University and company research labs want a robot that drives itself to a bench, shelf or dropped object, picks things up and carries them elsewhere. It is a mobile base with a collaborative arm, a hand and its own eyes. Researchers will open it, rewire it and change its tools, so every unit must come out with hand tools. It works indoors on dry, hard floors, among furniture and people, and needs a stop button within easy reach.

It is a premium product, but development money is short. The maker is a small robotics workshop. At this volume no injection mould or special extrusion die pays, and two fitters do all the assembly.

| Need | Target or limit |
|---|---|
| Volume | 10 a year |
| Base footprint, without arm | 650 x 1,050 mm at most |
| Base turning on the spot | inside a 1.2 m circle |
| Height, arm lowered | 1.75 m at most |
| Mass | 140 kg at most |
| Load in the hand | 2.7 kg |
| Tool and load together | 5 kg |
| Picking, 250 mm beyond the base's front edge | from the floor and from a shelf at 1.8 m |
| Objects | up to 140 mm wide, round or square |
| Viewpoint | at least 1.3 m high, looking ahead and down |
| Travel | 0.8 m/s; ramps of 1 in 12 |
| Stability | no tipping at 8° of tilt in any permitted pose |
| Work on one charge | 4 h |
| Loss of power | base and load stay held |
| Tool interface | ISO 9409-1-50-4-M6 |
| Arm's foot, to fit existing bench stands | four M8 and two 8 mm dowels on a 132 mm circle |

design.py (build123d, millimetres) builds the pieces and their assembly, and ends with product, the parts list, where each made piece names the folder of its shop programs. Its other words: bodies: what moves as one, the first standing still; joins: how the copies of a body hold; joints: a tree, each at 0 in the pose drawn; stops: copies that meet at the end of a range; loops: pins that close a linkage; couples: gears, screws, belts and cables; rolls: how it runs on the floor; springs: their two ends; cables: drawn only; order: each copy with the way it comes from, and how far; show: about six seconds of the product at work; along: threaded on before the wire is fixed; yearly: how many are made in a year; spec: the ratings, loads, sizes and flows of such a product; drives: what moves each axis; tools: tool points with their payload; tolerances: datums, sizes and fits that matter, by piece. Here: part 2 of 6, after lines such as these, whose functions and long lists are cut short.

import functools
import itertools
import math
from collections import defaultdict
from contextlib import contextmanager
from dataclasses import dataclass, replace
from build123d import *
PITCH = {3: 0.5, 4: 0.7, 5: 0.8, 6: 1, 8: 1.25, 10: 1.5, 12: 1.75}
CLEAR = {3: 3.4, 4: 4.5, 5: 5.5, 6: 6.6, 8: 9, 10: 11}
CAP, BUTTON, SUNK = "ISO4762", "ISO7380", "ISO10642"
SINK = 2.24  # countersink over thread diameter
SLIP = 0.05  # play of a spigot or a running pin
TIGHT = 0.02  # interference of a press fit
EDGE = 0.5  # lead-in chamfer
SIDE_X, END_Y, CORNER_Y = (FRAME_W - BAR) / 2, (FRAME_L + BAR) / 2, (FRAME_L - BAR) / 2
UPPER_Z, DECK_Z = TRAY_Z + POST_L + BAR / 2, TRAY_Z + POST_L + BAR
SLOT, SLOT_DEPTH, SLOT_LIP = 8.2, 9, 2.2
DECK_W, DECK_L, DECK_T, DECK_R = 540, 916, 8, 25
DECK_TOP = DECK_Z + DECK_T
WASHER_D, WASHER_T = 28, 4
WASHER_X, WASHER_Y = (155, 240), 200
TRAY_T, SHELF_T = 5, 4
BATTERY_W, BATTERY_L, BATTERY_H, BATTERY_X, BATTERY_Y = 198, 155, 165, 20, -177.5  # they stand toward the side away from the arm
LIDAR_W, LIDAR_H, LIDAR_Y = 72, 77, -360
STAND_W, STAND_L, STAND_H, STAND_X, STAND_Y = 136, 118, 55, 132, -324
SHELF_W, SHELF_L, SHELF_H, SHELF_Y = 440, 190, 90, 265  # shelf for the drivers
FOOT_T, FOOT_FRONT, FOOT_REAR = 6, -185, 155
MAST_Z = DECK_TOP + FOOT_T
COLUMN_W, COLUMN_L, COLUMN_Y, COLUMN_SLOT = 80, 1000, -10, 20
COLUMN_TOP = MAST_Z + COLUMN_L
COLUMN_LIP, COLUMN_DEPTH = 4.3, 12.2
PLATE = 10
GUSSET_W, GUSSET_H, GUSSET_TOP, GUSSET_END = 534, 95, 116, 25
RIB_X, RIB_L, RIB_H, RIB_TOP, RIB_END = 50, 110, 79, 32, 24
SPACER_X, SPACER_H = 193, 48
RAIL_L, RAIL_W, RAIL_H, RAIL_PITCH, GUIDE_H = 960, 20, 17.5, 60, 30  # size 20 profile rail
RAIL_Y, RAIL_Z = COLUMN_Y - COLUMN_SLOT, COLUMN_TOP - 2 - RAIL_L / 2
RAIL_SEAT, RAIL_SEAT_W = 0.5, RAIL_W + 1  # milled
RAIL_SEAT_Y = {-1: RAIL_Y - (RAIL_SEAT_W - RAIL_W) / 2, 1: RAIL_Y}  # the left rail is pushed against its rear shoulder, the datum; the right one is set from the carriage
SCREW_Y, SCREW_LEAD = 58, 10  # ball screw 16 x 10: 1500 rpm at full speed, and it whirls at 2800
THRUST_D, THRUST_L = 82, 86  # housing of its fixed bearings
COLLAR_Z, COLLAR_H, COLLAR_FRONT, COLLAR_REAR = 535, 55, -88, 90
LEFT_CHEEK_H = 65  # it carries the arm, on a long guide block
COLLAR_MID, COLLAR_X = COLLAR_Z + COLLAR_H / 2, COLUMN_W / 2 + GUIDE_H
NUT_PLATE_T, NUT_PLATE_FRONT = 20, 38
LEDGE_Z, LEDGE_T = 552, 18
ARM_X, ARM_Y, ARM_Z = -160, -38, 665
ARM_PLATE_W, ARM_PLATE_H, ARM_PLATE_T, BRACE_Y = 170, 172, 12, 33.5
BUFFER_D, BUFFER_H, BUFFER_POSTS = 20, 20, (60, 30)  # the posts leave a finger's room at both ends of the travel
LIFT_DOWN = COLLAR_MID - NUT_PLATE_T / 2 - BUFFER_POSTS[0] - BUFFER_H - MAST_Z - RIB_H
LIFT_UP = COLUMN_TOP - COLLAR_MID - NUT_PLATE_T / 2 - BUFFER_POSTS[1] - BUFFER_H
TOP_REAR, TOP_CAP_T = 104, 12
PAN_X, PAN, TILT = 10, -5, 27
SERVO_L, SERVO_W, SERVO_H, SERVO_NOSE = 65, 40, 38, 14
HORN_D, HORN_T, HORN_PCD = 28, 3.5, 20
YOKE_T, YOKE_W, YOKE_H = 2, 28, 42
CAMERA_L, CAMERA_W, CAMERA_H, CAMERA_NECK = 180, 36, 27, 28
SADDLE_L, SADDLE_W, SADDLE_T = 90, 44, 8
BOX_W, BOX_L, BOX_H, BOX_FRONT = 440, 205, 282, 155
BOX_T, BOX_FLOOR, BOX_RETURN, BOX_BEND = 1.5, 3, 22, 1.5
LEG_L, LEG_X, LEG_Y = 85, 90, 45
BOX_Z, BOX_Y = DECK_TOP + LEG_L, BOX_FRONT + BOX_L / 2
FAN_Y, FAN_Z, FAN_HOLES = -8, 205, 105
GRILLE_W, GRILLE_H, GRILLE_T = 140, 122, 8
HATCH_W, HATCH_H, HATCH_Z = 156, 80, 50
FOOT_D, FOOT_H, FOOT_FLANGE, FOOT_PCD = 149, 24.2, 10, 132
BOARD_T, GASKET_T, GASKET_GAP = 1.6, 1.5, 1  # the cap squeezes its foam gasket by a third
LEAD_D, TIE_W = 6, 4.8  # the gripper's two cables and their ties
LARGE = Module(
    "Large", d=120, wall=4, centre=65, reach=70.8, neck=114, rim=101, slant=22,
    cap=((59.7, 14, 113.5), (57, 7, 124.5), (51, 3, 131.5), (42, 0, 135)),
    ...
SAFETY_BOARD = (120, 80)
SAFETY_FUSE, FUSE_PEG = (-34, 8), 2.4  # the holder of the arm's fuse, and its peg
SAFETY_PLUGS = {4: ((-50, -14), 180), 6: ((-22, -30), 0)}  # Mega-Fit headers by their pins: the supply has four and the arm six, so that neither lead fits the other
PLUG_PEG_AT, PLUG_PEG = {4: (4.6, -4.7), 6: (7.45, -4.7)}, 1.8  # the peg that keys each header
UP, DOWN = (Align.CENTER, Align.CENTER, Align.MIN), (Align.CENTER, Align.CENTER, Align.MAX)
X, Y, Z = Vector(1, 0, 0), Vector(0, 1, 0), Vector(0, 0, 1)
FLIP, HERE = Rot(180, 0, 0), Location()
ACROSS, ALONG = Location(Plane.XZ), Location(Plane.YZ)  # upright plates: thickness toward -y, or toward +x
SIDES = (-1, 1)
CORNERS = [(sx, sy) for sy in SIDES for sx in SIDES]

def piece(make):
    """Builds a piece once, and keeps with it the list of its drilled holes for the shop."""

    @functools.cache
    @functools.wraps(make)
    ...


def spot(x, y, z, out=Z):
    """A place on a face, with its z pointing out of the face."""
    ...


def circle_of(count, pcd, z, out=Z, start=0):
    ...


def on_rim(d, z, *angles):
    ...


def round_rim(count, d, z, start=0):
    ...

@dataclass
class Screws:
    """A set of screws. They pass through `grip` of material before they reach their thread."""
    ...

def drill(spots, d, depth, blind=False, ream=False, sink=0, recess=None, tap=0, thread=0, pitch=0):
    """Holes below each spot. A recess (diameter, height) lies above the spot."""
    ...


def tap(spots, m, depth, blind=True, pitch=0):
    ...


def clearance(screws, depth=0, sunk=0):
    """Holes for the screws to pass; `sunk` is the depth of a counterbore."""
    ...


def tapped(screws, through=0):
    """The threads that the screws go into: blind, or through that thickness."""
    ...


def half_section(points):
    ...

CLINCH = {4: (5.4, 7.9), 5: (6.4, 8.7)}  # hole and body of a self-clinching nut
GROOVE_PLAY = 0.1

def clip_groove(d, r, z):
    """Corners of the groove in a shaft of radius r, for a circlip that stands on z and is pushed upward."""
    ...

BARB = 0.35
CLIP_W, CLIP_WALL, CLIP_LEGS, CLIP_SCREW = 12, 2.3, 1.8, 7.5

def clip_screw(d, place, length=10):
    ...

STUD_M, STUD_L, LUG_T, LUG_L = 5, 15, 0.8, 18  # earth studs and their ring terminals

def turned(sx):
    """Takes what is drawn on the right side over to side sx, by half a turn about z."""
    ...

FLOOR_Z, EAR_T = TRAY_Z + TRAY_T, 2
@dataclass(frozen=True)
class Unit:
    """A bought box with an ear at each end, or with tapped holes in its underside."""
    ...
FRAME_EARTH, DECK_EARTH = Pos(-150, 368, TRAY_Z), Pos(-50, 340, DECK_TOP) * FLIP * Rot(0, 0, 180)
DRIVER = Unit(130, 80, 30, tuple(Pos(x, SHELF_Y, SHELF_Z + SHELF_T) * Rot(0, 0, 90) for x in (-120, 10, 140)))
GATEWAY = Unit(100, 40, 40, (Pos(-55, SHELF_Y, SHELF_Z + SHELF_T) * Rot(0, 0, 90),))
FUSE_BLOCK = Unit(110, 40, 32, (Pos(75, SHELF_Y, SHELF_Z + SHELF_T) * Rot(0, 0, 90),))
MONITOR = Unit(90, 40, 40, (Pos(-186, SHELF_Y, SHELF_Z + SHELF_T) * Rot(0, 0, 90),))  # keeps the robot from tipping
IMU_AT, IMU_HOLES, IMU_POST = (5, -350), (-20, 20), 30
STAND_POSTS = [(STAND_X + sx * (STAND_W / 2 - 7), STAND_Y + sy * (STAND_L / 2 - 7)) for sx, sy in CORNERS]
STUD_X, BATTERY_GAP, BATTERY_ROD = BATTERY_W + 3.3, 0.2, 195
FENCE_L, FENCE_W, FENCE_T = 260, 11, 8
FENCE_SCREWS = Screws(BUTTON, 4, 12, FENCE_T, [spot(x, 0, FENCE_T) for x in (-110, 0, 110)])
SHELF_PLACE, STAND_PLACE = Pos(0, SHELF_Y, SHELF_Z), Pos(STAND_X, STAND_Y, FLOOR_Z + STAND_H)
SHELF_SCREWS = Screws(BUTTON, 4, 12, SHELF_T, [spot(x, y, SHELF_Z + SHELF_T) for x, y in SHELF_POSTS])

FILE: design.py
STAND_SCREWS = Screws(BUTTON, 4, 12, SHELF_T, [spot(x, y, FLOOR_Z + STAND_H + SHELF_T) for x, y in STAND_POSTS])


@piece
def make_driver_shelf():
    with BuildPart() as shelf:
        with BuildSketch():
            RectangleRounded(SHELF_W, SHELF_L, 6)
        extrude(amount=SHELF_T)
        clearance(SHELF_SCREWS.on(SHELF_PLACE))
        for unit in (DRIVER, GATEWAY, FUSE_BLOCK, MONITOR):
            tapped(unit.screws.on(SHELF_PLACE), through=SHELF_T)
    return shelf.part


@piece
def make_computer_guard():
    with BuildPart() as guard:
        with BuildSketch():
            RectangleRounded(STAND_W, STAND_L, 6)
            with GridLocations(62, 0, 2, 1):
                RectangleRounded(42, 64, 4, mode=Mode.SUBTRACT)
        extrude(amount=SHELF_T)
        clearance(STAND_SCREWS.on(STAND_PLACE))
    return guard.part


@piece
def make_battery_bar():
    with BuildPart() as bar:
        with BuildSketch():
            RectangleRounded(2 * STUD_X + 16, 30, 6)
        extrude(amount=DECK_T)
        drill([spot(s * STUD_X, 0, DECK_T) for s in SIDES], CLEAR[6], DECK_T)
    return bar.part


@piece
def make_battery_fence():
    """One stands before the batteries and one behind"""
    with BuildPart() as fence:
        with BuildSketch():
            RectangleRounded(FENCE_L, FENCE_W, 3)
        extrude(amount=FENCE_T)
        clearance(FENCE_SCREWS)
    return fence.part


BATTERY_PLACES = [Pos(BATTERY_X + s * (BATTERY_W + BATTERY_GAP) / 2, BATTERY_Y, FLOOR_Z) for s in SIDES]
POWER_PLUG, POWER_SOCKET_DEPTH = (36, 18, 32), 12  # width, height, and how far it stands out
POWER_SOCKET = Pos(0, -BATTERY_L / 2, 115) * ACROSS


@piece
def make_battery():
    with BuildPart() as battery:
        with BuildSketch():
            RectangleRounded(BATTERY_W, BATTERY_L, 6)
        extrude(amount=BATTERY_H)
        with BuildSketch(Plane(POWER_SOCKET)):
            RectangleRounded(*POWER_PLUG[:2], 3)
        extrude(amount=-POWER_SOCKET_DEPTH, mode=Mode.SUBTRACT)
    return battery.part


@piece
def make_battery_plug():
    """A hand pulls it at the open front of the frame"""
    with BuildPart() as plug:
        with BuildSketch(Plane.XY.offset(-POWER_SOCKET_DEPTH)):
            RectangleRounded(*POWER_PLUG[:2], 3)
        extrude(amount=POWER_SOCKET_DEPTH + POWER_PLUG[2])
        chamfer(plug.faces().sort_by(Axis.Z)[-1].edges(), 1.5)
    return plug.part


@piece
def make_unit(unit, ports=0, fins=0, knob=False):
    with BuildPart() as case:
        with BuildSketch():
            RectangleRounded(unit.width, unit.depth, 3)
        extrude(amount=unit.height)
        if unit.ears:
            Box(unit.width + 24, min(unit.depth - 8, 40), EAR_T, align=UP)
            with GridLocations(unit.width + 12, 0, 2, 1):
                Hole(CLEAR[4] / 2)
        else:
            with Locations(*unit.screws.on(unit.places[0]).under(BOX_FLOOR)):
                Cylinder(2, 7, align=DOWN, mode=Mode.SUBTRACT)
        if ports:
            wall = Rot(0, 0, 90) * Pos(0, unit.width / 2) if unit.ports_left else Pos(0, unit.depth / 2)
            with Locations(wall * Pos(0, 0, unit.height / 2)), GridLocations(17, 0, ports, 1):
                Box(12, 16, 9, mode=Mode.SUBTRACT)
        if fins:
            with Locations((0, 0, unit.height)), GridLocations(0, (unit.depth - 16) / fins, 1, fins):
                Box(unit.width - 12, 3, 6, mode=Mode.SUBTRACT)
        if knob:
            with Locations(spot(23 - unit.width / 2, -unit.depth / 2, unit.height / 2 + 2, -Y)):
                Cylinder(12, 6, align=UP)
                Box(7, 22, 18, align=UP)
    return case.part


@piece
def make_driver_terminals():
    with BuildPart() as strip:
        Box(DRIVER.width - 24, 12, 16, align=UP)
        with Locations((0, 0, 16)), GridLocations(10, 0, 10, 1):
            Cylinder(2.2, 6, mode=Mode.SUBTRACT)
    return strip.part


@piece
def make_imu():
    with BuildPart() as board:
        with BuildSketch():
            RectangleRounded(32, 50, 3)
        extrude(amount=BOARD_T)
        Box(14, 18, 5, align=UP)
        with Locations(*[(0, y) for y in IMU_HOLES]):
            Hole(1.6)
    return board.part


# ---------------------------------------------------------------- deck
DECK_PLACE = Pos(0, 0, DECK_Z)
END_WASHERS = {sy: [(sx * x, sy * END_Y) for x in WASHER_X for sx in SIDES] for sy in SIDES}
SIDE_WASHERS = {sx: [(sx * SIDE_X, sy * WASHER_Y) for sy in SIDES] for sx in SIDES}
DECK_SCREWS = Screws(SUNK, 6, 20, WASHER_T + DECK_T, [spot(x, y, DECK_TOP + WASHER_T) for s in SIDES for x, y in END_WASHERS[s] + SIDE_WASHERS[s]])
FOOT_PLACES = (-150, -10, 95)
FOOT_SCREWS = Screws(BUTTON, 6, 22, FOOT_T + DECK_T, [spot(sx * SIDE_X, y, MAST_Z) for sx in SIDES for y in FOOT_PLACES])
LIDAR_SCREWS = Screws(CAP, 4, 14, DECK_T, [spot(sx * 26, LIDAR_Y + sy * 16, DECK_Z, -Z) for sx, sy in CORNERS])
LEG_PLACES = [(sx * LEG_X, BOX_Y + sy * LEG_Y) for sx, sy in CORNERS]
LEG_SCREWS = Screws(CAP, 6, 20, DECK_T, [spot(x, y, DECK_Z, -Z) for x, y in LEG_PLACES])
DECK_CABLE_HOLES = [(LIDAR_Y + 56, 22), (BOX_Y, 48)]
WASHER_SECTION = [(CLEAR[6] / 2, 0), (WASHER_D / 2, 0), (WASHER_D / 2, WASHER_T, 1.5), (SINK * 3, WASHER_T), (CLEAR[6] / 2, WASHER_T - SINK * 3 + CLEAR[6] / 2)]


@piece
def make_deck():
    with BuildPart() as deck:
        with BuildSketch():
            RectangleRounded(DECK_W, DECK_L, DECK_R)
            with Locations((0, SCREW_Y / 2)):
                RectangleRounded(THRUST_D + 14, SCREW_Y + THRUST_D + 14, 12, mode=Mode.SUBTRACT)  # the lift's drive passes
            for y, d in DECK_CABLE_HOLES:
                with Locations((0, y)):
                    Circle(d / 2, mode=Mode.SUBTRACT)
        extrude(amount=DECK_T)
        drill([DECK_PLACE.inverse() * s for s in DECK_SCREWS.under(WASHER_T) + FOOT_SCREWS.under(FOOT_T)], CLEAR[6], DECK_T)
        clearance(LIDAR_SCREWS.on(DECK_PLACE))
        clearance(LEG_SCREWS.on(DECK_PLACE))
        drill([DECK_PLACE.inverse() * DECK_EARTH * FLIP], STUD_M, DECK_T)
    return deck.part


@piece
def make_deck_washer():
    with BuildPart() as washer:
        revolve(half_section(WASHER_SECTION), Axis.Z)
    return washer.part


LIDAR_PLACE, LIDAR_STEPS = Pos(0, LIDAR_Y, DECK_TOP), (25, 34, 39, LIDAR_H - 4)


@piece
def make_lidar_base():
    with BuildPart() as base:
        with BuildSketch():
            RectangleRounded(LIDAR_W, LIDAR_W, 4)
        extrude(amount=LIDAR_STEPS[0])
        with Locations(*LIDAR_SCREWS.on(LIDAR_PLACE).under(DECK_T)):
            Cylinder(2, 8, align=DOWN, mode=Mode.SUBTRACT)
    return base.part


@piece
def make_lidar_chassis():
    with BuildPart() as chassis:
        with BuildSketch(Plane.XY.offset(LIDAR_STEPS[0])):
            RectangleRounded(LIDAR_W + 1, LIDAR_W + 1, 4)
        extrude(amount=LIDAR_STEPS[1] - LIDAR_STEPS[0])
    return chassis.part


@piece
def make_lidar_window():
    with BuildPart() as window:
        with BuildSketch(Plane.XY.offset(LIDAR_STEPS[1])):
            RectangleRounded(LIDAR_W, LIDAR_W, 4)
        extrude(amount=LIDAR_STEPS[2] - LIDAR_STEPS[1])
        with Locations((0, 0, LIDAR_STEPS[2])):
            Cone(33, 30, LIDAR_STEPS[3] - LIDAR_STEPS[2], align=UP)
    return window.part


@piece
def make_lidar_lid():
    with BuildPart() as lid:
        revolve(half_section([(0, LIDAR_STEPS[3]), (30, LIDAR_STEPS[3]), (30, LIDAR_H, 2), (0, LIDAR_H)]), Axis.Z)
    return lid.part


# ================================================================ mast
COLUMN_REAR = COLUMN_Y + COLUMN_W / 2
COLUMN_PLACE, FOOT_PLACE = Pos(0, COLUMN_Y, MAST_Z), Pos(0, 0, DECK_TOP)
COLUMN_BORES = [(sx * COLUMN_SLOT, COLUMN_Y + sy * COLUMN_SLOT) for sx, sy in CORNERS]
COLUMN_SCREWS = Screws(CAP, 8, 25, FOOT_T, [spot(x, y, DECK_TOP, -Z) for x, y in COLUMN_BORES])
TOP_SCREWS = Screws(CAP, 8, 30, PLATE + TOP_CAP_T - 8.5, [spot(x, y, COLUMN_TOP + PLATE + TOP_CAP_T - 8.5) for x, y in COLUMN_BORES])
THRUST_PLACE = Pos(0, SCREW_Y, DECK_TOP)
THRUST_SCREWS = Screws(SUNK, 5, 16, FOOT_T, [THRUST_PLACE * s for s in circle_of(4, 48, FOOT_T)])
LIFT_MOTOR_SCREWS = Screws(CAP, 5, 16, 7, [THRUST_PLACE * s for s in circle_of(4, 70, -THRUST_L - 7, -Z, 45)])


def mast_side(sy):
    """The column's front (-1) or rear (1) face: z up, and -y pointing away from the column."""
    return Pos(0, COLUMN_Y, MAST_Z) * turned(-sy) * Pos(0, -COLUMN_W / 2, 0)


GUSSET_AT, SPACER_HOLES = ACROSS, (9, 39)
RIB_AT = [Location(Plane((sx * RIB_X + PLATE / 2, -PLATE, 0), -Y, -X)) for sx in SIDES]
GUSSET_CLAMP = Screws(BUTTON, 6, 20, PLATE, [spot(sx * COLUMN_SLOT, -PLATE, z, -Y) for z in (14, 74) for sx in SIDES])
SPACER_SCREWS = Screws(BUTTON, 6, 20, PLATE, [spot(sx * SPACER_X, -PLATE, z, -Y) for sx in SIDES for z in SPACER_HOLES])
RIB_SCREWS = Screws(SUNK, 5, 20, PLATE, [spot(sx * RIB_X, 0, z, Y) for sx in SIDES for z in (22, 64)])
GUSSET_FEET = Screws(SUNK, 5, 16, FOOT_T, [spot(x, -PLATE / 2, -FOOT_T, -Z) for x in (-225, -100, 100, 225)])
RIB_FEET = Screws(SUNK, 5, 16, FOOT_T, [spot(sx * RIB_X, -PLATE - y, -FOOT_T, -Z) for sx in SIDES for y in (35, 95)])


def moved(screws, place):
    return screws.on(place.inverse())


def some(screws, start, stop):
    return replace(screws, seats=screws.seats[start:stop])


@piece
def make_foot_plate():
    with BuildPart() as plate:
        with BuildSketch():
            with Locations((0, (FOOT_FRONT + FOOT_REAR) / 2)):
                RectangleRounded(DECK_W, FOOT_REAR - FOOT_FRONT, 6)
            with Locations((0, SCREW_Y)):
                Circle(11.5, mode=Mode.SUBTRACT)  # the rim of this hole keeps the fixed bearings down
        extrude(amount=FOOT_T)
        clearance(FOOT_SCREWS.on(FOOT_PLACE), FOOT_T)
        for screws in (COLUMN_SCREWS, THRUST_SCREWS, *[moved(feet, mast_side(sy)) for sy in SIDES for feet in (GUSSET_FEET, RIB_FEET)]):
            clearance(screws.on(FOOT_PLACE))
    return plate.part


@functools.cache
def column_section():
    """80 x 80 profile: eight slots 8, four cores for M8, and its hollows."""
    half, floor = COLUMN_W / 2, COLUMN_W / 2 - COLUMN_DEPTH
    slot = [(SLOT / 2, half), (SLOT / 2, half - COLUMN_LIP), (10, half - COLUMN_LIP), (10, floor + 4.7), (5.3, floor)]
    with BuildSketch() as section:
        RectangleRounded(COLUMN_W, COLUMN_W, 3)
        with PolarLocations(0, 4):
            with Locations(*[(s * COLUMN_SLOT, 0) for s in SIDES]):
                Polygon(*slot[::-1], *[(-x, y) for x, y in slot], align=None, mode=Mode.SUBTRACT)
            Polygon((-7.5, half - 2.5), (-7.5, floor + 3.5), (-12.5, floor - 1.5), (-12.5, 16), (12.5, 16), (12.5, floor - 1.5), (7.5, floor + 3.5), (7.5, half - 2.5), align=None, mode=Mode.SUBTRACT)
        RectangleRounded(26, 26, 2, mode=Mode.SUBTRACT)
        with GridLocations(2 * COLUMN_SLOT, 2 * COLUMN_SLOT, 2, 2):
            Circle((8 - PITCH[8]) / 2, mode=Mode.SUBTRACT)
        with GridLocations(70, 70, 2, 2):
            Circle(2.5, mode=Mode.SUBTRACT)
    return section.sketch


@piece
def make_column():
    with BuildPart() as column:
        extrude(column_section(), amount=COLUMN_L)
        for sx in SIDES:
            with Locations((sx * COLUMN_W / 2, RAIL_SEAT_Y[sx] - COLUMN_Y)):
                Box(2 * RAIL_SEAT, RAIL_SEAT_W, COLUMN_L, align=UP, mode=Mode.SUBTRACT)
        tapped(COLUMN_SCREWS.on(COLUMN_PLACE))
        tapped(TOP_SCREWS.on(COLUMN_PLACE))
    return column.part


@piece
def make_gusset():
    half = [(GUSSET_W / 2, 0), (GUSSET_W / 2, GUSSET_END), (GUSSET_TOP / 2, GUSSET_H)]
    with BuildPart() as gusset:
        with BuildSketch():
            Polygon(*half, *[(-x, y) for x, y in half[::-1]], align=None)
        extrude(amount=PLATE)
        for screws in (GUSSET_CLAMP, SPACER_SCREWS, RIB_SCREWS):
            clearance(screws.on(GUSSET_AT))
        tapped(GUSSET_FEET.on(GUSSET_AT))
    return gusset.part


@piece
def make_foot_rib():
    with BuildPart() as rib:
        with BuildSketch():
            Polygon((0, 0), (RIB_L, 0), (RIB_L, RIB_END), (RIB_TOP, RIB_H), (0, RIB_H), align=None)
        extrude(amount=PLATE)
        tapped(some(RIB_SCREWS, 0, 2).on(RIB_AT[0]))
        tapped(some(RIB_FEET, 0, 2).on(RIB_AT[0]))
    return rib.part


@piece
def make_gusset_spacer():
    with BuildPart() as spacer:
        Box(PLATE, COLUMN_W, SPACER_H, align=UP)
        tap([spot(0, sy * COLUMN_W / 2, z, sy * Y) for sy in SIDES for z in SPACER_HOLES], 6, 12)
    return spacer.part


# ---------------------------------------------------------------- guides
RAIL_HOLES = [-RAIL_L / 2 + RAIL_PITCH * (k + 0.5) for k in range(RAIL_L // RAIL_PITCH)]
RAIL_SCREWS = Screws(CAP, 5, 20, 9 + COLUMN_LIP - RAIL_SEAT, [spot(x, 0, 9) for x in RAIL_HOLES])
STRIP_W, STRIP_T = 11, 6
GUIDES = {-1: (92.2, 65.2, 50), 1: (77.5, 50.5, 36)}  # long block and standard block: length, length of the steel, pitch of the holes
GUIDE_THREAD = 6


def guide_holes(side):
    return [(sx * GUIDES[side][2] / 2, sy * 16) for sx, sy in CORNERS]


def rail_place(sx):
    return Location(Plane((sx * (COLUMN_W / 2 - RAIL_SEAT), RAIL_Y, RAIL_Z), Z, sx * X))


@functools.cache
def rail_section(play=0):
    half = [(RAIL_W / 2, 0), (RAIL_W / 2, 6), (7.3, 8.5), (7.3, 11.5), (RAIL_W / 2, 14), (RAIL_W / 2, RAIL_H - 1), (RAIL_W / 2 - 1, RAIL_H)]
    half = [(y + play, z + play * (z > 15)) for y, z in half]
    return Face(Wire.make_polygon([(0, y, z) for y, z in half] + [(0, -y, z) for y, z in half[::-1]]))


@piece
def make_guide_rail():
    with BuildPart() as rail:
        extrude(rail_section(), amount=RAIL_L / 2, both=True)
        with Locations(*[(x, 0, RAIL_H) for x in RAIL_HOLES]):
            CounterBoreHole(3, 4.75, 8.5)
    return rail.part


@piece
def make_guide_block(side):
    length, steel, _ = GUIDES[side]
    with BuildPart() as block:
        with Locations((0, 0, 4.6)):
            Box(steel, 44, GUIDE_H - 4.6, align=UP)
            Box(length, 43, GUIDE_H - 5.6, align=UP)  # end caps with their wipers
        with Locations(Location((length / 2 + 3, 0, 23), (0, 90, 0))):
            Cylinder(3, 6)  # grease nipple
        extrude(rail_section(0.04), amount=length, both=True, mode=Mode.SUBTRACT)
        with Locations(*[(x, y, GUIDE_H) for x, y in guide_holes(side)]):
            Hole(2.5, GUIDE_THREAD)
    return block.part


def guide_place(sx):
    return rail_place(sx) * Pos(COLLAR_MID - RAIL_Z, 0)


@piece
def make_guide_shim(side):
    """Cut from the foil that fills the gap measured between block and cheek"""
    with BuildPart() as shim:
        with BuildSketch():
            RectangleRounded(GUIDES[side][2] + 13, 43, 2)
        extrude(amount=RAIL_SEAT)
        drill([spot(x, y, RAIL_SEAT) for x, y in guide_holes(side)], CLEAR[5], RAIL_SEAT)
    return shim.part


@piece
def make_nut_strip():
    """Lies in the column's slot and takes all the screws of a rail"""
    with BuildPart() as strip:
        with Locations((0, 0, RAIL_SEAT - COLUMN_LIP)):
            Box(RAIL_L, STRIP_W, STRIP_T, align=DOWN)
        tapped(RAIL_SCREWS, through=STRIP_T)
    return strip.part


# ---------------------------------------------------------------- ball screw and its motor; z = 0 is the foot plate's underside
THRUST_BEARING, TOP_BEARING = (12, 28, 8), (10, 26, 8)
SCREW_TOP = COLUMN_TOP - DECK_TOP + (PLATE - TOP_BEARING[2]) // 2
THRUST_PAIR, THRUST_SHIM, THRUST_COLLAR = 2 * THRUST_BEARING[2], 0.5, 5  # the shim is picked so that the foot plate clamps the outer rings by 0.03
THRUST_SEAT, LOCK_NUT_Z, LOCK_NUT_L, LOCK_SCREW = -THRUST_PAIR - THRUST_SHIM, -THRUST_PAIR - THRUST_COLLAR, 14, 10.5
SCREW_RELIEF, SCREW_THREAD, SCREW_END = -THRUST_PAIR - 1, (-THRUST_PAIR - 3, -37), -52  # the collar bridges the relief, and the nut stops two turns short of the thread's end
MOTOR_SHAFT_D, MOTOR_SHAFT_L, MOTOR_SHAFT_IN = 14, 30, 29.9  # of a 60 frame servo: 30 out of its flange
WINDING_KEY = 5  # hexagon socket in the screw's top end
THRUST_SECTION = [(14, 0, EDGE), (14, THRUST_SEAT), (12, THRUST_SEAT), (12, -22), (19, -22), (19, -THRUST_L + 4), (25 + SLIP / 2, -THRUST_L + 4), (25 + SLIP / 2, -THRUST_L, EDGE),
                  (THRUST_D / 2, -THRUST_L, 1), (THRUST_D / 2, -THRUST_L + 16), (31, -THRUST_L + 26), (31, 0, 1)]
COUPLING_Z, COUPLER_L = -69, 30  # each shaft goes 13 in, and their ends are 4 apart
NUT_Z, NUT_PCD = COLLAR_MID - NUT_PLATE_T / 2, 38
NUT_SCREWS = Screws(CAP, 5, 20, 10, [Pos(0, SCREW_Y, NUT_Z) * s for s in circle_of(4, NUT_PCD, -10, -Z, 45)])


@piece
def make_thrust_housing():
    """Holds the screw's fixed bearings and the motor, with the coupling between them"""
    with BuildPart() as housing:
        revolve(half_section(THRUST_SECTION), Axis.Z)
        tapped(THRUST_SCREWS.on(THRUST_PLACE))
        tapped(LIFT_MOTOR_SCREWS.on(THRUST_PLACE))
        drill([spot(31, 0, COUPLING_Z + 24.5, X)], 10, 14)  # a key reaches the coupling's upper clamp
        drill([spot(31, 0, LOCK_NUT_Z - LOCK_SCREW, X)], 8, 14)  # and the nut's locking screw
    return housing.part


@piece
def make_ball_screw():
    """Without power a key in its top end winds the lift against the motor's brake, with 2 N m, and the brake holds wherever the key stops."""
    journal, end = TOP_BEARING[0] / 2 + TIGHT / 4, SCREW_TOP + 11
    first, final = SCREW_THREAD
    with BuildPart() as screw:
        revolve(half_section([(0, SCREW_END), (5, SCREW_END, EDGE), (5, final), (6, final), (6, first), (5.2, first), (5.2, SCREW_RELIEF), (6, SCREW_RELIEF), (6, 0), (8, 0), (8, SCREW_TOP),
                              (journal, SCREW_TOP), *clip_groove(TOP_BEARING[0], journal, SCREW_TOP + TOP_BEARING[2] + GROOVE_PLAY), (journal, end, EDGE), (0, end)]), Axis.Z)
        with BuildSketch(Plane.XY.offset(end)):
            RegularPolygon(WINDING_KEY / 2, 6, major_radius=False)
        extrude(amount=-6, mode=Mode.SUBTRACT)
    return screw.part


@piece
def make_ball_nut():
    with BuildPart() as nut:
        with BuildSketch():
            Circle(24)
            Rectangle(48, 40, mode=Mode.INTERSECT)
        extrude(amount=-10)
        Cylinder(14 - SLIP / 2, 47, align=UP)
        Hole(8.02)
        with PolarLocations(NUT_PCD / 2, 4, 45):
            Hole(CLEAR[5] / 2)
    return nut.part


@piece
def make_lock_nut():
    """A deep socket reaches its hexagon from the motor's end; the locking screw is drawn in one with it"""
    with BuildPart() as nut:
        with BuildSketch(Plane.XY.offset(LOCK_NUT_L / 2)):
            RegularPolygon(9.5, 6, major_radius=False, rotation=30)
        extrude(amount=LOCK_NUT_L / 2)
        Cylinder(8.5, LOCK_NUT_L / 2, align=UP)
        Hole(6)
        with BuildSketch(Plane(spot(9.5, 0, LOCK_SCREW, X))):
            RegularPolygon(1, 6, major_radius=False)
        extrude(amount=-2, mode=Mode.SUBTRACT)
    return nut.part


@piece
def make_coupler():
    with BuildPart() as coupler:
        revolve(half_section([(7, 0), (15, 0, 1), (15, 11), (12, 11), (12, 19), (15, 19), (15, COUPLER_L, 1), (5, COUPLER_L), (5, 15), (7, 15)]), Axis.Z)
    return coupler.part


@piece
def make_lift_motor():
    """60 mm servo frame; its face is z = 0"""
    with BuildPart() as motor:
        with BuildSketch():
            RectangleRounded(60, 60, 4)
        extrude(amount=-7)
        with BuildSketch():
            Rectangle(60, 60)
            chamfer(vertices(), 18)
        extrude(amount=-124)
        Cylinder(25, 3, align=UP)
        Cylinder(MOTOR_SHAFT_D / 2 + SLIP, 60, mode=Mode.SUBTRACT)
        with PolarLocations(35, 4, 45):
            Cylinder(CLEAR[5] / 2, 7, align=DOWN, mode=Mode.SUBTRACT)
    return motor.part


@piece
def make_buffer():
    with BuildPart() as buffer:
        revolve(half_section([(0, -10), (3, -10, EDGE), (3, 0), (BUFFER_D / 2, 0), (BUFFER_D / 2, BUFFER_H, 2), (0, BUFFER_H)]), Axis.Z)
    return buffer.part


SENSOR_T, SENSOR_LEVELS = 6, (COLLAR_MID - LIFT_DOWN + 5, COLLAR_MID + LIFT_UP - 5)
SENSOR_SCREWS = Screws(SUNK, 4, 16, SENSOR_T, [spot(sx * COLUMN_SLOT, COLUMN_REAR + SENSOR_T, z, Y) for sx, z in zip(SIDES, SENSOR_LEVELS)])

SLOT_CLIP_L, SLOT_CLIPS = 40, range(505, 1206, 140)


@piece
def make_slot_clip():
    """Keeps the upper sensor's lead in the column's slot, clear of the carriage"""
    leg, lip = SLOT / 2 - SLIP, -COLUMN_LIP - SLIP
    half = [(leg + 1, 0.6), (leg + 1, 0), (leg, 0), (leg, lip), (leg + 2 * BARB, lip), (leg - 0.3, lip - 1.5), (leg - 0.7, lip - 1.5), (leg - 0.7, -0.2)]
    with BuildPart() as clip:
        with BuildSketch(Plane.YZ):
            Polygon(*[(-y, z) for y, z in half], *reversed(half), align=None)
        extrude(amount=SLOT_CLIP_L / 2, both=True)
    return clip.part


@piece
def make_limit_sensor():
    with BuildPart() as sensor:
        Box(18, 18, SENSOR_T, align=DOWN)
        CounterSinkHole(CLEAR[4] / 2, SINK * 2, counter_sink_angle=90)
    return sensor.part


# ---------------------------------------------------------------- carriage
LEFT_FRONT, PLATE_X = COLLAR_FRONT + PLATE, COLLAR_X + PLATE
CHEEK_AT = {1: Pos(COLLAR_X, 0, COLLAR_MID) * ALONG, -1: Pos(-PLATE_X, 0, COLLAR_MID) * ALONG}
FRONT_AT, REAR_AT = Pos(0, LEFT_FRONT, COLLAR_MID) * ACROSS, Pos(0, COLLAR_REAR, COLLAR_MID) * ACROSS
NUT_PLATE_AT, LEDGE_AT = Pos(0, SCREW_Y, NUT_Z), Pos(ARM_X, ARM_Y, LEDGE_Z)
LEDGE_TOP = LEDGE_Z + LEDGE_T
ARM_PLATE_AT = Pos(ARM_X, ARM_Y, ARM_Z) * ALONG
BRACE_AT = [Pos(ARM_X + ARM_PLATE_T, ARM_Y + s * BRACE_Y + PLATE / 2, LEDGE_TOP) * ACROSS for s in SIDES]
BRACE_L, BRACE_TOE = -PLATE_X - ARM_X - ARM_PLATE_T, 20
FOOT = Location(Plane((ARM_X, ARM_Y, ARM_Z), Z, -X))
SUNK_5, SUNK_6 = 5.2, 6.2  # depth of the counterbores


def cheek_screws(sx, length, places):
    return Screws(CAP, 5, length, PLATE - SUNK_5, [spot(sx * (PLATE_X - SUNK_5), y, COLLAR_MID + z, sx * X) for y, z in places])


def guide_screws(sx):
    screws = cheek_screws(sx, 10, [(RAIL_Y + y, z) for z, y in guide_holes(sx)])
    return replace(screws, grip=screws.grip + RAIL_SEAT)


def nut_plate_screws(sx):
    return cheek_screws(sx, 16, [(SCREW_Y - 12, 0), (SCREW_Y + 12, 0)])


def rear_screws(sx):
    return cheek_screws(sx, 16, [(COLLAR_REAR - PLATE / 2, z) for z in (-14, 14)])


FRONT_SCREWS = cheek_screws(1, 16, [(COLLAR_FRONT + PLATE / 2, z) for z in (-16, 16)])
NOSE_SCREW = Screws(CAP, 4, 16, PLATE - SUNK_5, [spot(-COLLAR_X - PLATE / 2, COLLAR_FRONT + SUNK_5, LEDGE_Z + LEDGE_T / 2, -Y)])
LEDGE_SCREWS = Screws(CAP, 6, 20, PLATE - SUNK_6, [spot(-COLLAR_X - SUNK_6, y, LEDGE_Z + LEDGE_T / 2, X) for y in (-55, -30, -4, 22)])
TOE_SCREWS = Screws(CAP, 6, 20, PLATE - SUNK_6, [spot(-COLLAR_X - SUNK_6, ARM_Y + s * BRACE_Y, LEDGE_TOP + 11, X) for s in SIDES])
BRACE_FEET = Screws(CAP, 6, 25, LEDGE_T - SUNK_6, [spot(ARM_X + 34, ARM_Y + s * BRACE_Y, LEDGE_Z + SUNK_6, -Z) for s in SIDES])
PLATE_FEET = Screws(CAP, 6, 25, LEDGE_T - SUNK_6, [spot(ARM_X + ARM_PLATE_T / 2 + 1, ARM_Y + y, LEDGE_Z + SUNK_6, -Z) for y in (-66, 0, 66)])
BRACE_SCREWS = Screws(CAP, 6, 16, ARM_PLATE_T - SUNK_6, [spot(ARM_X + SUNK_6, ARM_Y + s * BRACE_Y, LEDGE_TOP + z, -X) for s in SIDES for z in (30, 110)])
CLEAT_W, CLEAT_L, CLEAT_PITCH = 26, 44, 22  # they back the arm plate's foot outside the braces
CLEAT_AT = [Pos(ARM_X + ARM_PLATE_T + CLEAT_W / 2, ARM_Y + s * (ARM_PLATE_W - CLEAT_L) / 2, LEDGE_TOP) for s in SIDES]
CLEAT_SCREWS = Screws(CAP, 8, 20, PLATE, [place * spot(0, s * CLEAT_PITCH / 2, PLATE) for place in CLEAT_AT for s in SIDES])
ARM_BOLTS = Screws(CAP, 8, 20, FOOT_FLANGE, [FOOT * s for s in circle_of(4, FOOT_PCD, FOOT_FLANGE, start=45)])
ARM_DOWELS = circle_of(2, FOOT_PCD, 0, start=90)
PLUG_D, PLUG_L, PLUG_DROP = 16, 56, 38  # the arm's connector
PLUG_CLIP = Location(Plane((ARM_X + ARM_PLATE_T / 2 - PLUG_D / 2 - CLIP_SCREW, ARM_Y + ARM_PLATE_W / 2, LEDGE_TOP + 15), X, Y))
LEDGE_CLIP = Location(Plane((ARM_X + 20, ARM_Y, LEDGE_Z), Y, -Z))  # holds the gripper's cables
BUFFERS = (spot(-RIB_X, SCREW_Y, NUT_Z, -Z), spot(-27, SCREW_Y, NUT_Z + NUT_PLATE_T))


@piece
def make_right_cheek():
    place = CHEEK_AT[1]
    with BuildPart() as cheek:
        with Locations(((COLLAR_FRONT + COLLAR_REAR) / 2, 0)):
            Box(COLLAR_REAR - COLLAR_FRONT + 4, COLLAR_H, PLATE, align=UP)
        for screws in (guide_screws(1), nut_plate_screws(1), rear_screws(1), FRONT_SCREWS):
            clearance(screws.on(place), sunk=SUNK_5)
    return cheek.part


@piece
def make_left_cheek():
    place = CHEEK_AT[-1]
    with BuildPart() as cheek:
        with Locations(((LEFT_FRONT + COLLAR_REAR + 2) / 2, 0)):
            Box(COLLAR_REAR + 2 - LEFT_FRONT, LEFT_CHEEK_H, PLATE, align=UP)
        for screws in (guide_screws(-1), nut_plate_screws(-1), rear_screws(-1)):
            clearance(screws.on(place), sunk=SUNK_5)
        for screws in (LEDGE_SCREWS, TOE_SCREWS):
            clearance(screws.on(place), sunk=SUNK_6)
        tapped(NOSE_SCREW.on(place))
    return cheek.part


@piece
def make_collar_front():
    low, high, half = LEDGE_Z - COLLAR_MID, LEDGE_TOP - COLLAR_MID, COLLAR_H / 2
    with BuildPart() as plate:
        with BuildSketch():
            Polygon((-PLATE_X, low), (-52, low), (RIB_X - 10, -half), (COLLAR_X, -half), (COLLAR_X, half), (RIB_X + 10, half), (-32, high), (-PLATE_X, high), align=None)
        extrude(amount=PLATE)
        clearance(NOSE_SCREW.on(FRONT_AT), sunk=SUNK_5)
        tapped(FRONT_SCREWS.on(FRONT_AT))
    return plate.part


@piece
def make_collar_rear():
    with BuildPart() as plate:
        Box(2 * COLLAR_X, COLLAR_H, PLATE, align=UP)
        for sx in SIDES:
            tapped(rear_screws(sx).on(REAR_AT))
    return plate.part


@piece
def make_nut_plate():
    depth = COLLAR_REAR - PLATE - NUT_PLATE_FRONT
    with BuildPart() as plate:
        with Locations((0, NUT_PLATE_FRONT + depth / 2 - SCREW_Y)):
            Box(2 * COLLAR_X, depth, NUT_PLATE_T, align=UP)
        drill([spot(0, 0, NUT_PLATE_T)], 29, NUT_PLATE_T)  # the nut finds the screw's axis before it is tightened
        tapped(NUT_SCREWS.on(NUT_PLATE_AT))
        tap([NUT_PLATE_AT.inverse() * buffer for buffer in BUFFERS], 6, 12)
        for sx in SIDES:
            tapped(nut_plate_screws(sx).on(NUT_PLATE_AT))
    return plate.part


@piece
def make_ledge():
    half, length = ARM_PLATE_W / 2, -PLATE_X - ARM_X
    with BuildPart() as ledge:
        with BuildSketch():
            Polygon((-3, -half), (length - 40, -half), (length, COLLAR_FRONT - ARM_Y), (length, half), (-3, half), align=None)
        extrude(amount=LEDGE_T)
        tapped(LEDGE_SCREWS.on(LEDGE_AT))
        tapped(clip_screw(2 * LEAD_D, LEDGE_CLIP).on(LEDGE_AT))
        tapped(CLEAT_SCREWS.on(LEDGE_AT), through=LEDGE_T)
        for screws in (BRACE_FEET, PLATE_FEET):
            clearance(screws.on(LEDGE_AT), sunk=SUNK_6)
    return ledge.part


@piece
def make_cleat():
    with BuildPart() as cleat:
        with BuildSketch():
            RectangleRounded(CLEAT_W, CLEAT_L, 2)
        extrude(amount=PLATE)
        clearance(some(CLEAT_SCREWS, 0, 2).on(CLEAT_AT[0]))
    return cleat.part


@piece
def make_arm_brace():
    with BuildPart() as brace:
        with BuildSketch():
            Polygon((0, 0), (BRACE_L, 0), (BRACE_L, BRACE_TOE), (44, BRACE_TOE), (5, ARM_PLATE_H), (0, ARM_PLATE_H), align=None)
        extrude(amount=PLATE)
        for screws in (some(TOE_SCREWS, 0, 1), some(BRACE_FEET, 0, 1), some(BRACE_SCREWS, 0, 2)):
            tapped(screws.on(BRACE_AT[0]))
    return brace.part


@piece
def make_arm_plate():
    with BuildPart() as plate:
        with Locations((0, LEDGE_TOP - ARM_Z + ARM_PLATE_H / 2)):
            Box(ARM_PLATE_W, ARM_PLATE_H, ARM_PLATE_T, align=UP)
        tapped(clip_screw(PLUG_D, PLUG_CLIP).on(ARM_PLATE_AT))
        drill([ARM_PLATE_AT.inverse() * FOOT * s for s in ARM_DOWELS], 8 - TIGHT, ARM_PLATE_T, ream=True)
        tapped(ARM_BOLTS.on(ARM_PLATE_AT), through=ARM_PLATE_T)
        clearance(BRACE_SCREWS.on(ARM_PLATE_AT), sunk=SUNK_6)
        tapped(PLATE_FEET.on(ARM_PLATE_AT))
    return plate.part


# ================================================================ head
TOP_AT, TOP_CAP_AT = Pos(0, COLUMN_Y, COLUMN_TOP), Pos(0, COLUMN_Y, COLUMN_TOP + PLATE)
PAN_AT = TOP_CAP_AT * Pos(PAN_X, 0, TOP_CAP_T)
YOKE_AT = PAN_AT * Pos(0, 0, SERVO_H + HORN_T + 0.2) * Rot(0, 0, PAN)
TILT_AT = YOKE_AT * Pos(0, 0, YOKE_H) * Rot(TILT, 0, 0)
TILT_SERVO_AT = TILT_AT * Location(Plane((-SERVO_H / 2, 0, 0), -Z, X))
SADDLE_AT = TILT_AT * Pos(0, 0, SERVO_L - SERVO_NOSE)
HEAD_LEAD_D = 5
HEAD_CLIP = Location(Plane((-34, TOP_REAR, COLUMN_TOP + PLATE / 2), X, Y))  # carries the head's two cables
YOKE_HALF, YOKE_HOLE = SERVO_H / 2 + 0.2 + HORN_T, 19
SERVO_EARS = Screws(CAP, 3, 12, 3, [spot(x, s * (SERVO_W / 2 + 4), 3) for x in (-41, -5) for s in SIDES])
PAN_SCREWS = Screws(BUTTON, 3, 5, YOKE_T, circle_of(4, HORN_PCD, YOKE_T, start=45))
SADDLE_SCREWS = Screws(SUNK, 3, 14, SADDLE_T, [spot(sx * 12, sy * 12, SADDLE_T) for sx, sy in CORNERS])
CAMERA_SCREWS = Screws(CAP, 3, 12, SADDLE_T, [spot(s * 36, 0, 0, -Z) for s in SIDES])


def tilt_screws(sx):
    return moved(PAN_SCREWS, Location(Plane((sx * YOKE_HALF, 0, YOKE_H), Z, sx * X)))


@piece
def make_top_bracket():
    half, reach = COLUMN_W / 2, TOP_REAR - COLUMN_Y
    with BuildPart() as bracket:
        with BuildSketch():
            Polygon((-half, -half), (half, -half), (half, half), (half - 8, reach), (8 - half, reach), (-half, half), align=None)
            fillet(vertices(), 3)
        extrude(amount=PLATE)
        drill([spot(0, SCREW_Y - COLUMN_Y, PLATE)], TOP_BEARING[1] + TIGHT, PLATE, ream=True)  # the steadying bearing floats in it
        tapped(clip_screw(2 * HEAD_LEAD_D, HEAD_CLIP).on(TOP_AT))
        drill([TOP_AT.inverse() * spot(x, y, COLUMN_TOP + PLATE) for x, y in COLUMN_BORES], CLEAR[8], PLATE)
    return bracket.part


@piece
def make_column_cap():
    with BuildPart() as cap:
        with BuildSketch():
            RectangleRounded(COLUMN_W, COLUMN_W, 3)
        extrude(amount=TOP_CAP_T)
        clearance(TOP_SCREWS.on(TOP_CAP_AT), TOP_SCREWS.grip - PLATE, sunk=8.5)
        tapped(moved(SERVO_EARS, PAN_AT).on(TOP_CAP_AT), through=TOP_CAP_T)
    return cap.part


@piece
def make_servo_case(idler):
    """Its output is on z; the tilt servo has an idler opposite, the pan servo has ears."""
    with BuildPart() as case:
        with BuildSketch():
            with Locations((SERVO_NOSE - SERVO_L / 2, 0)):
                Rectangle(SERVO_L, SERVO_W)
            chamfer(vertices().group_by(Axis.X)[-1], 6)
        extrude(amount=SERVO_H)
        with Locations(*[(-24, s * SERVO_W / 2, SERVO_H / 2) for s in SIDES]):
            Box(30, 2, 22, mode=Mode.SUBTRACT)
        with Locations((0, 0, SERVO_H)):
            Cylinder(5.03, SERVO_H if idler else 14, align=DOWN, mode=Mode.SUBTRACT)
        if idler:
            with Locations(*moved(SADDLE_SCREWS, SADDLE_AT).on(TILT_SERVO_AT).under(SADDLE_T)):
                Cylinder(1.5, 7, align=DOWN, mode=Mode.SUBTRACT)
        else:
            with Locations((-23, 0)):
                Box(44, SERVO_W + 16, SERVO_EARS.grip, align=UP)
            with Locations(*SERVO_EARS.seats):
                Hole(CLEAR[3] / 2)
    return case.part


@piece
def make_servo_horn(idler):
    top = SERVO_H + 0.2
    lower = [(0, -0.2 - HORN_T), (HORN_D / 2, -0.2 - HORN_T), (HORN_D / 2, -0.2), (5, -0.2)] if idler else [(0, SERVO_H - 13.9), (5, SERVO_H - 13.9)]
    with BuildPart() as horn:
        revolve(half_section([*lower, (5, top), (HORN_D / 2, top), (HORN_D / 2, top + HORN_T), (0, top + HORN_T)]), Axis.Z)
        with PolarLocations(HORN_PCD / 2, 4, 45):
            Hole(1.5)
    return horn.part


@piece
def make_yoke():
    with BuildPart() as yoke:
        with BuildSketch(Plane.XZ):
            with Locations((0, YOKE_H)):
                RectangleRounded(2 * (YOKE_HALF + YOKE_T), 2 * YOKE_H, 2 * YOKE_T)
                RectangleRounded(2 * YOKE_HALF, 2 * (YOKE_H - YOKE_T), YOKE_T, mode=Mode.SUBTRACT)
        extrude(amount=YOKE_W / 2, both=True)
        with BuildSketch(Plane.YZ):
            SlotOverall(2 * YOKE_H + YOKE_W, YOKE_W, rotation=90)
        extrude(amount=YOKE_H, both=True, mode=Mode.INTERSECT)
        for screws in (PAN_SCREWS, tilt_screws(-1), tilt_screws(1)):
            clearance(screws)
        drill([spot(sx * (YOKE_HALF + YOKE_T), 0, YOKE_HOLE, sx * X) for sx in SIDES], CLEAR[3], YOKE_T)
    return yoke.part


@piece
def make_camera_saddle():
    with BuildPart() as saddle:
        with BuildSketch():
            RectangleRounded(SADDLE_L, SADDLE_W, 4)
        extrude(amount=SADDLE_T)
        clearance(SADDLE_SCREWS)
        clearance(CAMERA_SCREWS)
    return saddle.part


@piece
def make_camera():
    """Stands on z = 0 and looks along -y."""
    level = CAMERA_NECK + CAMERA_H / 2
    with BuildPart() as camera:
        with BuildSketch(Plane.XZ):
            with Locations((0, level)):
                RectangleRounded(CAMERA_L, CAMERA_H, 11)
        extrude(amount=CAMERA_W / 2, both=True)
        fillet(camera.faces().sort_by(Axis.Y)[-1].edges(), 8)
        with BuildSketch():
            RectangleRounded(SADDLE_L - 2, SADDLE_W - 4, 10)
        extrude(amount=5)
        with BuildSketch():
            RectangleRounded(22, 18, 6)
        extrude(amount=level)
        with Locations(*[spot(x, -CAMERA_W / 2, level, -Y) for x in (-48, 2, 27)]):
            Hole(6, 1.5)  # projector, colour and depth lenses
        with Locations(*[spot(s.position.X, 0, 0, -Z) for s in CAMERA_SCREWS.seats]):
            Cylinder(1.5, 4.7, align=DOWN, mode=Mode.SUBTRACT)
    return camera.part


# ================================================================ control box; its origin is the middle of its underside
BOX_AT = Pos(0, BOX_Y, BOX_Z)
BOX_WALL_H, BOX_INNER = BOX_H - BOX_FLOOR - BOX_T, Pos(0, 0, BOX_FLOOR)
RIGHT_WALL = Location(Plane((BOX_W / 2, 0, 0), Y, X))
FLOOR_SCREWS = Screws(BUTTON, 6, 16, BOX_FLOOR, [spot(x, y - BOX_Y, BOX_FLOOR) for x, y in LEG_PLACES])
FAN_T = 25
FAN_SCREWS = Screws(SUNK, 4, 40, GRILLE_T + BOX_T, [RIGHT_WALL * spot(FAN_Y + sx * FAN_HOLES / 2, FAN_Z + sy * FAN_HOLES / 2, GRILLE_T) for sx, sy in CORNERS])
HATCH_SCREWS = Screws(BUTTON, 4, 6, BOX_T, [RIGHT_WALL * spot(sx * (HATCH_W / 2 - 7), HATCH_Z + sy * (HATCH_H / 2 - 16), BOX_T) for sx, sy in CORNERS])
DOOR_SCREWS = Screws(BUTTON, 4, 6, BOX_T, [spot(sx * (BOX_W / 2 - 14), BOX_L / 2 + BOX_T, z, Y) for sx in SIDES for z in (40, BOX_H - 40)])
LOCK_AT, INLET_AT = spot(200, -BOX_L / 2, 262, -Y), spot(0, -BOX_L / 2, 28, -Y)
HANDLE_AT, STOP_AT, ROUTER_AT = Pos(0, -8, BOX_H), Pos(84, -64, BOX_H), Pos(142, 44, BOX_H)
HANDLE_L, HANDLE_H, STOP_W = 132, 40, 68
ROOF_SCREWS = {"handle": Screws(BUTTON, 6, 12, BOX_T, [HANDLE_AT * spot(s * 54, 0, -BOX_T, -Z) for s in SIDES]),
               "stop": Screws(BUTTON, 4, 10, BOX_T, [STOP_AT * spot(s * 20, s * 27, -BOX_T, -Z) for s in SIDES]),
               "router": Screws(BUTTON, 4, 10, BOX_T, [ROUTER_AT * spot(s * 50, 0, -BOX_T, -Z) for s in SIDES])}
SUPPLY = Unit(170, 90, 200, (BOX_INNER * Pos(142, 0) * Rot(0, 0, 90),), ears=False)  # by the fan, on the side away from the arm
ARM_COMPUTER = Unit(150, 60, 170, (BOX_INNER * Pos(-165, 0) * Rot(0, 0, -90),), ears=False)
CHOPPER = Unit(80, 36, 60, (BOX_INNER * Pos(-78, -80),), ears=False)  # takes the arm's braking energy
ARM_CONTACTOR = Unit(56, 36, 48, (BOX_INNER * Pos(-112, -8) * Rot(0, 0, 90), BOX_INNER * Pos(-102, 78)), ears=False)
SAFETY_RELAY = Unit(90, 23, 100, (BOX_INNER * Pos(68, 0) * Rot(0, 0, 90),), ears=False)
RESET_AT = spot(150, BOX_L / 2 + BOX_T, 240, Y)  # on the door, behind the arm's reach
FLOOR_CABLE_HOLE = (0, -30)
SAFETY_AT, SAFETY_POST = BOX_INNER * Pos(-10, 48), 10
SAFETY_HOLES = [(sx * (SAFETY_BOARD[0] / 2 - 5), sy * (SAFETY_BOARD[1] / 2 - 5)) for sx, sy in CORNERS]
SAFETY_FEET = Screws(BUTTON, 3, 8, BOX_FLOOR, [SAFETY_AT * spot(x, y, -BOX_FLOOR, -Z) for x, y in SAFETY_HOLES])
MAINS_EARTH, FLOOR_EARTH = Pos(52, -76) * Rot(0, 0, 180), Pos(38, -25) * Rot(0, 0, 90)
DOOR_EARTH = Location(Plane((-10, BOX_L / 2 + BOX_T, 90), Z, -Y))
BUNDLE_D, WALL_CLIP = 16, Location(Plane((-BOX_W / 2, 80, 254), Z, -X))  # the cables that rise with the carriage hang from it
WALL_SCREW = clip_screw(BUNDLE_D, WALL_CLIP, 8)


@piece
def make_box_shell():
    """Front and sides in one, with a return at the rear for the door."""
    with BuildPart() as shell:
        with BuildSketch(Plane.XY.offset(BOX_FLOOR)):
            RectangleRounded(BOX_W, BOX_L, BOX_BEND + BOX_T)
            RectangleRounded(BOX_W - 2 * BOX_T, BOX_L - 2 * BOX_T, BOX_BEND, mode=Mode.SUBTRACT)
            with Locations((0, BOX_L / 2)):
                Rectangle(BOX_W - 2 * BOX_RETURN, 4 * BOX_T, mode=Mode.SUBTRACT)
        extrude(amount=BOX_WALL_H)
        with BuildSketch(Plane(RIGHT_WALL)):
            with Locations((FAN_Y, FAN_Z)):
                Circle(57)
            with Locations((0, HATCH_Z)):
                RectangleRounded(HATCH_W - 32, HATCH_H - 20, 4)
        extrude(amount=-BOX_T, mode=Mode.SUBTRACT)
        with BuildSketch(Plane.YZ.offset(-BOX_W / 2)):
            with Locations((0, BOX_H - 70)), GridLocations(0, 10, 1, 9):
                SlotOverall(120, 5)  # air outlet
        extrude(amount=BOX_T, mode=Mode.SUBTRACT)
        drill(FAN_SCREWS.under(GRILLE_T), CLEAR[4], BOX_T)
        drill(HATCH_SCREWS.under(BOX_T) + DOOR_SCREWS.under(BOX_T), CLINCH[4][0], BOX_T)
        drill(WALL_SCREW.under(CLIP_LEGS), CLINCH[5][0], BOX_T)
        drill([LOCK_AT, INLET_AT], 16.2, BOX_T)
    return shell.part


@piece
def make_box_floor():
    with BuildPart() as floor:
        with BuildSketch():
            RectangleRounded(BOX_W, BOX_L, BOX_BEND + BOX_T)
            with Locations(FLOOR_CABLE_HOLE):
                Circle(18, mode=Mode.SUBTRACT)  # cables to the base
        extrude(amount=BOX_FLOOR)
        clearance(FLOOR_SCREWS)
        for screws in (*[unit.screws for unit in (SUPPLY, ARM_COMPUTER, CHOPPER, ARM_CONTACTOR, SAFETY_RELAY)], SAFETY_FEET):
            clearance(screws)
        drill([place * FLIP for place in (MAINS_EARTH, FLOOR_EARTH)], STUD_M, BOX_FLOOR)
    return floor.part


ROOF_AT = Pos(0, 0, BOX_H - BOX_T)


@piece
def make_box_roof():
    with BuildPart() as roof:
        with BuildSketch():
            RectangleRounded(BOX_W, BOX_L, BOX_BEND + BOX_T)
        extrude(amount=BOX_T)
        for screws in ROOF_SCREWS.values():
            clearance(screws.on(ROOF_AT))
        drill([ROOF_AT.inverse() * place for place in (STOP_AT, ROUTER_AT)], 12, BOX_T)  # their cables
    return roof.part


DOOR_AT = Pos(0, BOX_L / 2 + BOX_T, BOX_H / 2) * ACROSS


@piece
def make_box_door():
    with BuildPart() as door:
        with BuildSketch():
            RectangleRounded(BOX_W + 6, BOX_H, 3)
        extrude(amount=BOX_T)
        clearance(DOOR_SCREWS.on(DOOR_AT))
        drill([DOOR_AT.inverse() * DOOR_EARTH * FLIP], STUD_M, BOX_T)
        drill([DOOR_AT.inverse() * RESET_AT], 16.2, BOX_T)
    return door.part


HATCH_AT, GRILLE_AT = RIGHT_WALL * Pos(0, HATCH_Z), RIGHT_WALL * Pos(FAN_Y, FAN_Z)


@piece
def make_box_hatch():
    with BuildPart() as hatch:
        with BuildSketch():
            RectangleRounded(HATCH_W, HATCH_H, 3)
        extrude(amount=BOX_T)
        clearance(HATCH_SCREWS.on(HATCH_AT))
    return hatch.part


@piece
def make_fan_grille():
    with BuildPart() as grille:
        with BuildSketch():
            RectangleRounded(GRILLE_W, GRILLE_H, 10)
            Circle(55, mode=Mode.SUBTRACT)
        extrude(amount=GRILLE_T)
        with BuildSketch() as swirl:
            with Locations((32, 0)):
                Circle(33.5)
                Circle(30.5, mode=Mode.SUBTRACT)
            Rectangle(140, 70, align=(Align.CENTER, Align.MIN), mode=Mode.INTERSECT)
            Circle(57, mode=Mode.INTERSECT)
            Circle(10, mode=Mode.SUBTRACT)
        for k in range(6):
            extrude(swirl.sketch.rotate(Axis.Z, 60 * k), amount=GRILLE_T - 1)
        Cylinder(13, GRILLE_T - 1, align=UP)
        with BuildSketch():
            for r in range(19, 55, 6):
                add(Face(Wire.make_circle(r + 1), [Wire.make_circle(r - 1)]))
        extrude(amount=3)
        clearance(FAN_SCREWS.on(GRILLE_AT), GRILLE_T)
    return grille.part


@piece
def make_fan():
    """Its face is z = 0."""
    with BuildPart() as fan:
        with BuildSketch():
            RectangleRounded(120, 120, 6)
            Circle(57, mode=Mode.SUBTRACT)
            Circle(21)
        extrude(amount=-FAN_T)
        with Locations((0, 0, -12)), PolarLocations(39, 7):
            Box(39, 24, 1.5, rotation=(35, 0, 0))
        with GridLocations(FAN_HOLES, FAN_HOLES, 2, 2):
            Hole(2.15)
    return fan.part


@piece
def make_handle():
    half = [(HANDLE_L / 2, 0), (HANDLE_L / 2, 14), (HANDLE_L / 2 - 26, HANDLE_H)]
    opening = [(HANDLE_L / 2 - 26, 0), (HANDLE_L / 2 - 26, 18), (HANDLE_L / 2 - 36, HANDLE_H - 12)]
    with BuildPart() as handle:
        with BuildSketch(Plane.XZ):
            Polygon(*half, *[(-x, z) for x, z in half[::-1]], *[(-x, z) for x, z in opening], *opening[::-1], align=None)
        extrude(amount=11, both=True)
        with Locations(*ROOF_SCREWS["handle"].on(HANDLE_AT).under(BOX_T)):
            Cylinder(3, 13, align=DOWN, mode=Mode.SUBTRACT)
    return handle.part


@piece
def make_stop_base():
    with BuildPart() as base:
        with BuildSketch():
            RectangleRounded(STOP_W, STOP_W, 5)
        extrude(amount=27)
        Cylinder(8, 20, align=UP, mode=Mode.SUBTRACT)
        with Locations(*ROOF_SCREWS["stop"].on(STOP_AT).under(BOX_T)):
            Cylinder(2, 10, align=DOWN, mode=Mode.SUBTRACT)
    return base.part


@piece
def make_stop_lid():
    with BuildPart() as lid:
        with BuildSketch(Plane.XY.offset(27)):
            RectangleRounded(STOP_W, STOP_W, 5)
        extrude(amount=26)
        chamfer(lid.faces().sort_by(Axis.Z)[-1].edges(), 4)
    return lid.part


@piece
def make_stop_collar():
    with BuildPart() as collar:
        revolve(half_section([(0, 53), (14.75, 53), (14.75, 64, 1), (11, 64), (11, 73), (0, 73)]), Axis.Z)
    return collar.part


@piece
def make_stop_button():
    with BuildPart() as button:
        revolve(half_section([(0, 73), (20, 73, 1), (20, 82), (16, 86), (0, 88)]), Axis.Z)
    return button.part


@piece
def make_router():
    with BuildPart() as router:
        with BuildSketch():
            RectangleRounded(136, 104, 10)
        extrude(amount=13)
        fillet(router.faces().sort_by(Axis.Z)[-1].edges(), 4)
        with Locations((62, 0, 13)), GridLocations(0, 62, 1, 2):
            Cylinder(3, 6, mode=Mode.SUBTRACT)  # wells of its cover's screws
        Cylinder(8, 4, align=UP, mode=Mode.SUBTRACT)  # its sockets
        with Locations(*ROOF_SCREWS["router"].on(ROUTER_AT).under(BOX_T)):
            Cylinder(2, 10, align=DOWN, mode=Mode.SUBTRACT)
    return router.part


@piece
def make_key_switch():
    with BuildPart() as switch:
        revolve(half_section([(0, -24), (8, -24, EDGE), (8, 0), (11, 0), (11, 4, 1.5), (6, 4), (6, 3), (0, 3)]), Axis.Z)
        Box(2, 8, 8, mode=Mode.SUBTRACT)
    return switch.part


@piece
def make_reset_button():
    with BuildPart() as button:
        revolve(half_section([(0, -24), (8, -24, EDGE), (8, 0), (11, 0), (11, 6, 1), (8, 6), (8, 5), (0, 5)]), Axis.Z)
    return button.part


@piece
def make_safety_board():
    with BuildPart() as board:
        Box(*SAFETY_BOARD, BOARD_T, align=UP)
        with Locations(*SAFETY_HOLES):
            Hole(1.6)
        with Locations(SAFETY_FUSE):
            Hole(FUSE_PEG / 2)
        with Locations(*[Location(place, turn) * Pos(PLUG_PEG_AT[pins]) for pins, (place, turn) in SAFETY_PLUGS.items()]):
            Hole(PLUG_PEG / 2)
    return board.part


# ================================================================ arm
def neck_of(j):
    """The face of a housing's neck, with z pointing out of it."""
    return Pos(j.reach, 0, j.centre) * Rot(0, 90, 0)


def rim_of(j, lift=0):
    return Pos(0, 0, j.rim) * Rot(0, -j.slant, 0) * Pos(0, 0, lift)


def neck_screws(j, d=0):
    """Hold a spigot in the socket of a piece that is d across."""
    d = d or j.neck
    return Screws(SUNK, j.m, j.radial_l, (d - j.spigot) / 2, round_rim(6, d, -j.radial_z, 30))


def flange_screws(j):
    return Screws(CAP, j.m, 25 if j is LARGE else 16, j.seat - j.flange_z, circle_of(j.count, j.pcd, j.flange_z, -Z, 180 / j.count))


def output_screws(j):
    return Screws(CAP, j.output_m, 12, j.web, circle_of(j.count, j.output_pcd, -j.web, -Z))


def post_spots(j, z):
    return circle_of(3, 2 * j.post_r, z, start=60)


def cap_screws(j):
    return Screws(CAP, 3, 8, 3, post_spots(j, j.board_z + BOARD_T + j.posts[1] + 3))


def pin_spots(j, d):
    """Three solid dowels carry a spigot's torque and bending without play, shut their holes and let it in one way only. The reamer passes once more through both pieces together"""
    return on_rim(d, -j.radial_z, 60, 120, 240)


def socket_holes(j, d, depth, place=HERE):
    clearance(moved(neck_screws(j, d), place), depth)
    drill([place * s for s in pin_spots(j, d)], j.pin[0] - TIGHT, depth, ream=True)


def spigot_holes(j):
    wall = (j.spigot - spigot_bore(j)) / 2 + 0.5
    tap(round_rim(6, j.spigot - SLIP, -j.radial_z, 30), j.m, wall, blind=False)
    drill(pin_spots(j, j.spigot - SLIP), j.pin[0] - TIGHT, wall, ream=True)


TUBE_FLANGE = 5
TUBE_SCREWS = Screws(CAP, 3, 12, TUBE_FLANGE, circle_of(12, (LARGE.neck + LARGE.spigot) / 2, TUBE_FLANGE, start=15))  # draw the upper tube's flanges on to the necks


def spigot_bore(j):
    return j.spigot - 4.5 * j.m


def slanted_oval(r, slant, z):
    return Pos(0, 0, z) * Rot(0, -slant, 0) * Face(Wire.make_ellipse(r / math.cos(math.radians(slant)), r))


@functools.cache
def housing_skin(j):
    """Barrel and neck with their blend, longer than the housing at all three ends."""
    with BuildPart() as skin:
        with Locations((0, 0, -15)):
            Cylinder(j.d / 2, 2 * j.centre + 40, align=UP, rotation=(0, 0, 180))
        with Locations(Pos(0, 0, j.centre) * Rot(0, 90, 0)):
            Cylinder(j.neck / 2, j.reach + 10, align=UP)
        fillet(skin.edges().filter_by(GeomType.BSPLINE), j.wall + 1)
    return skin.part
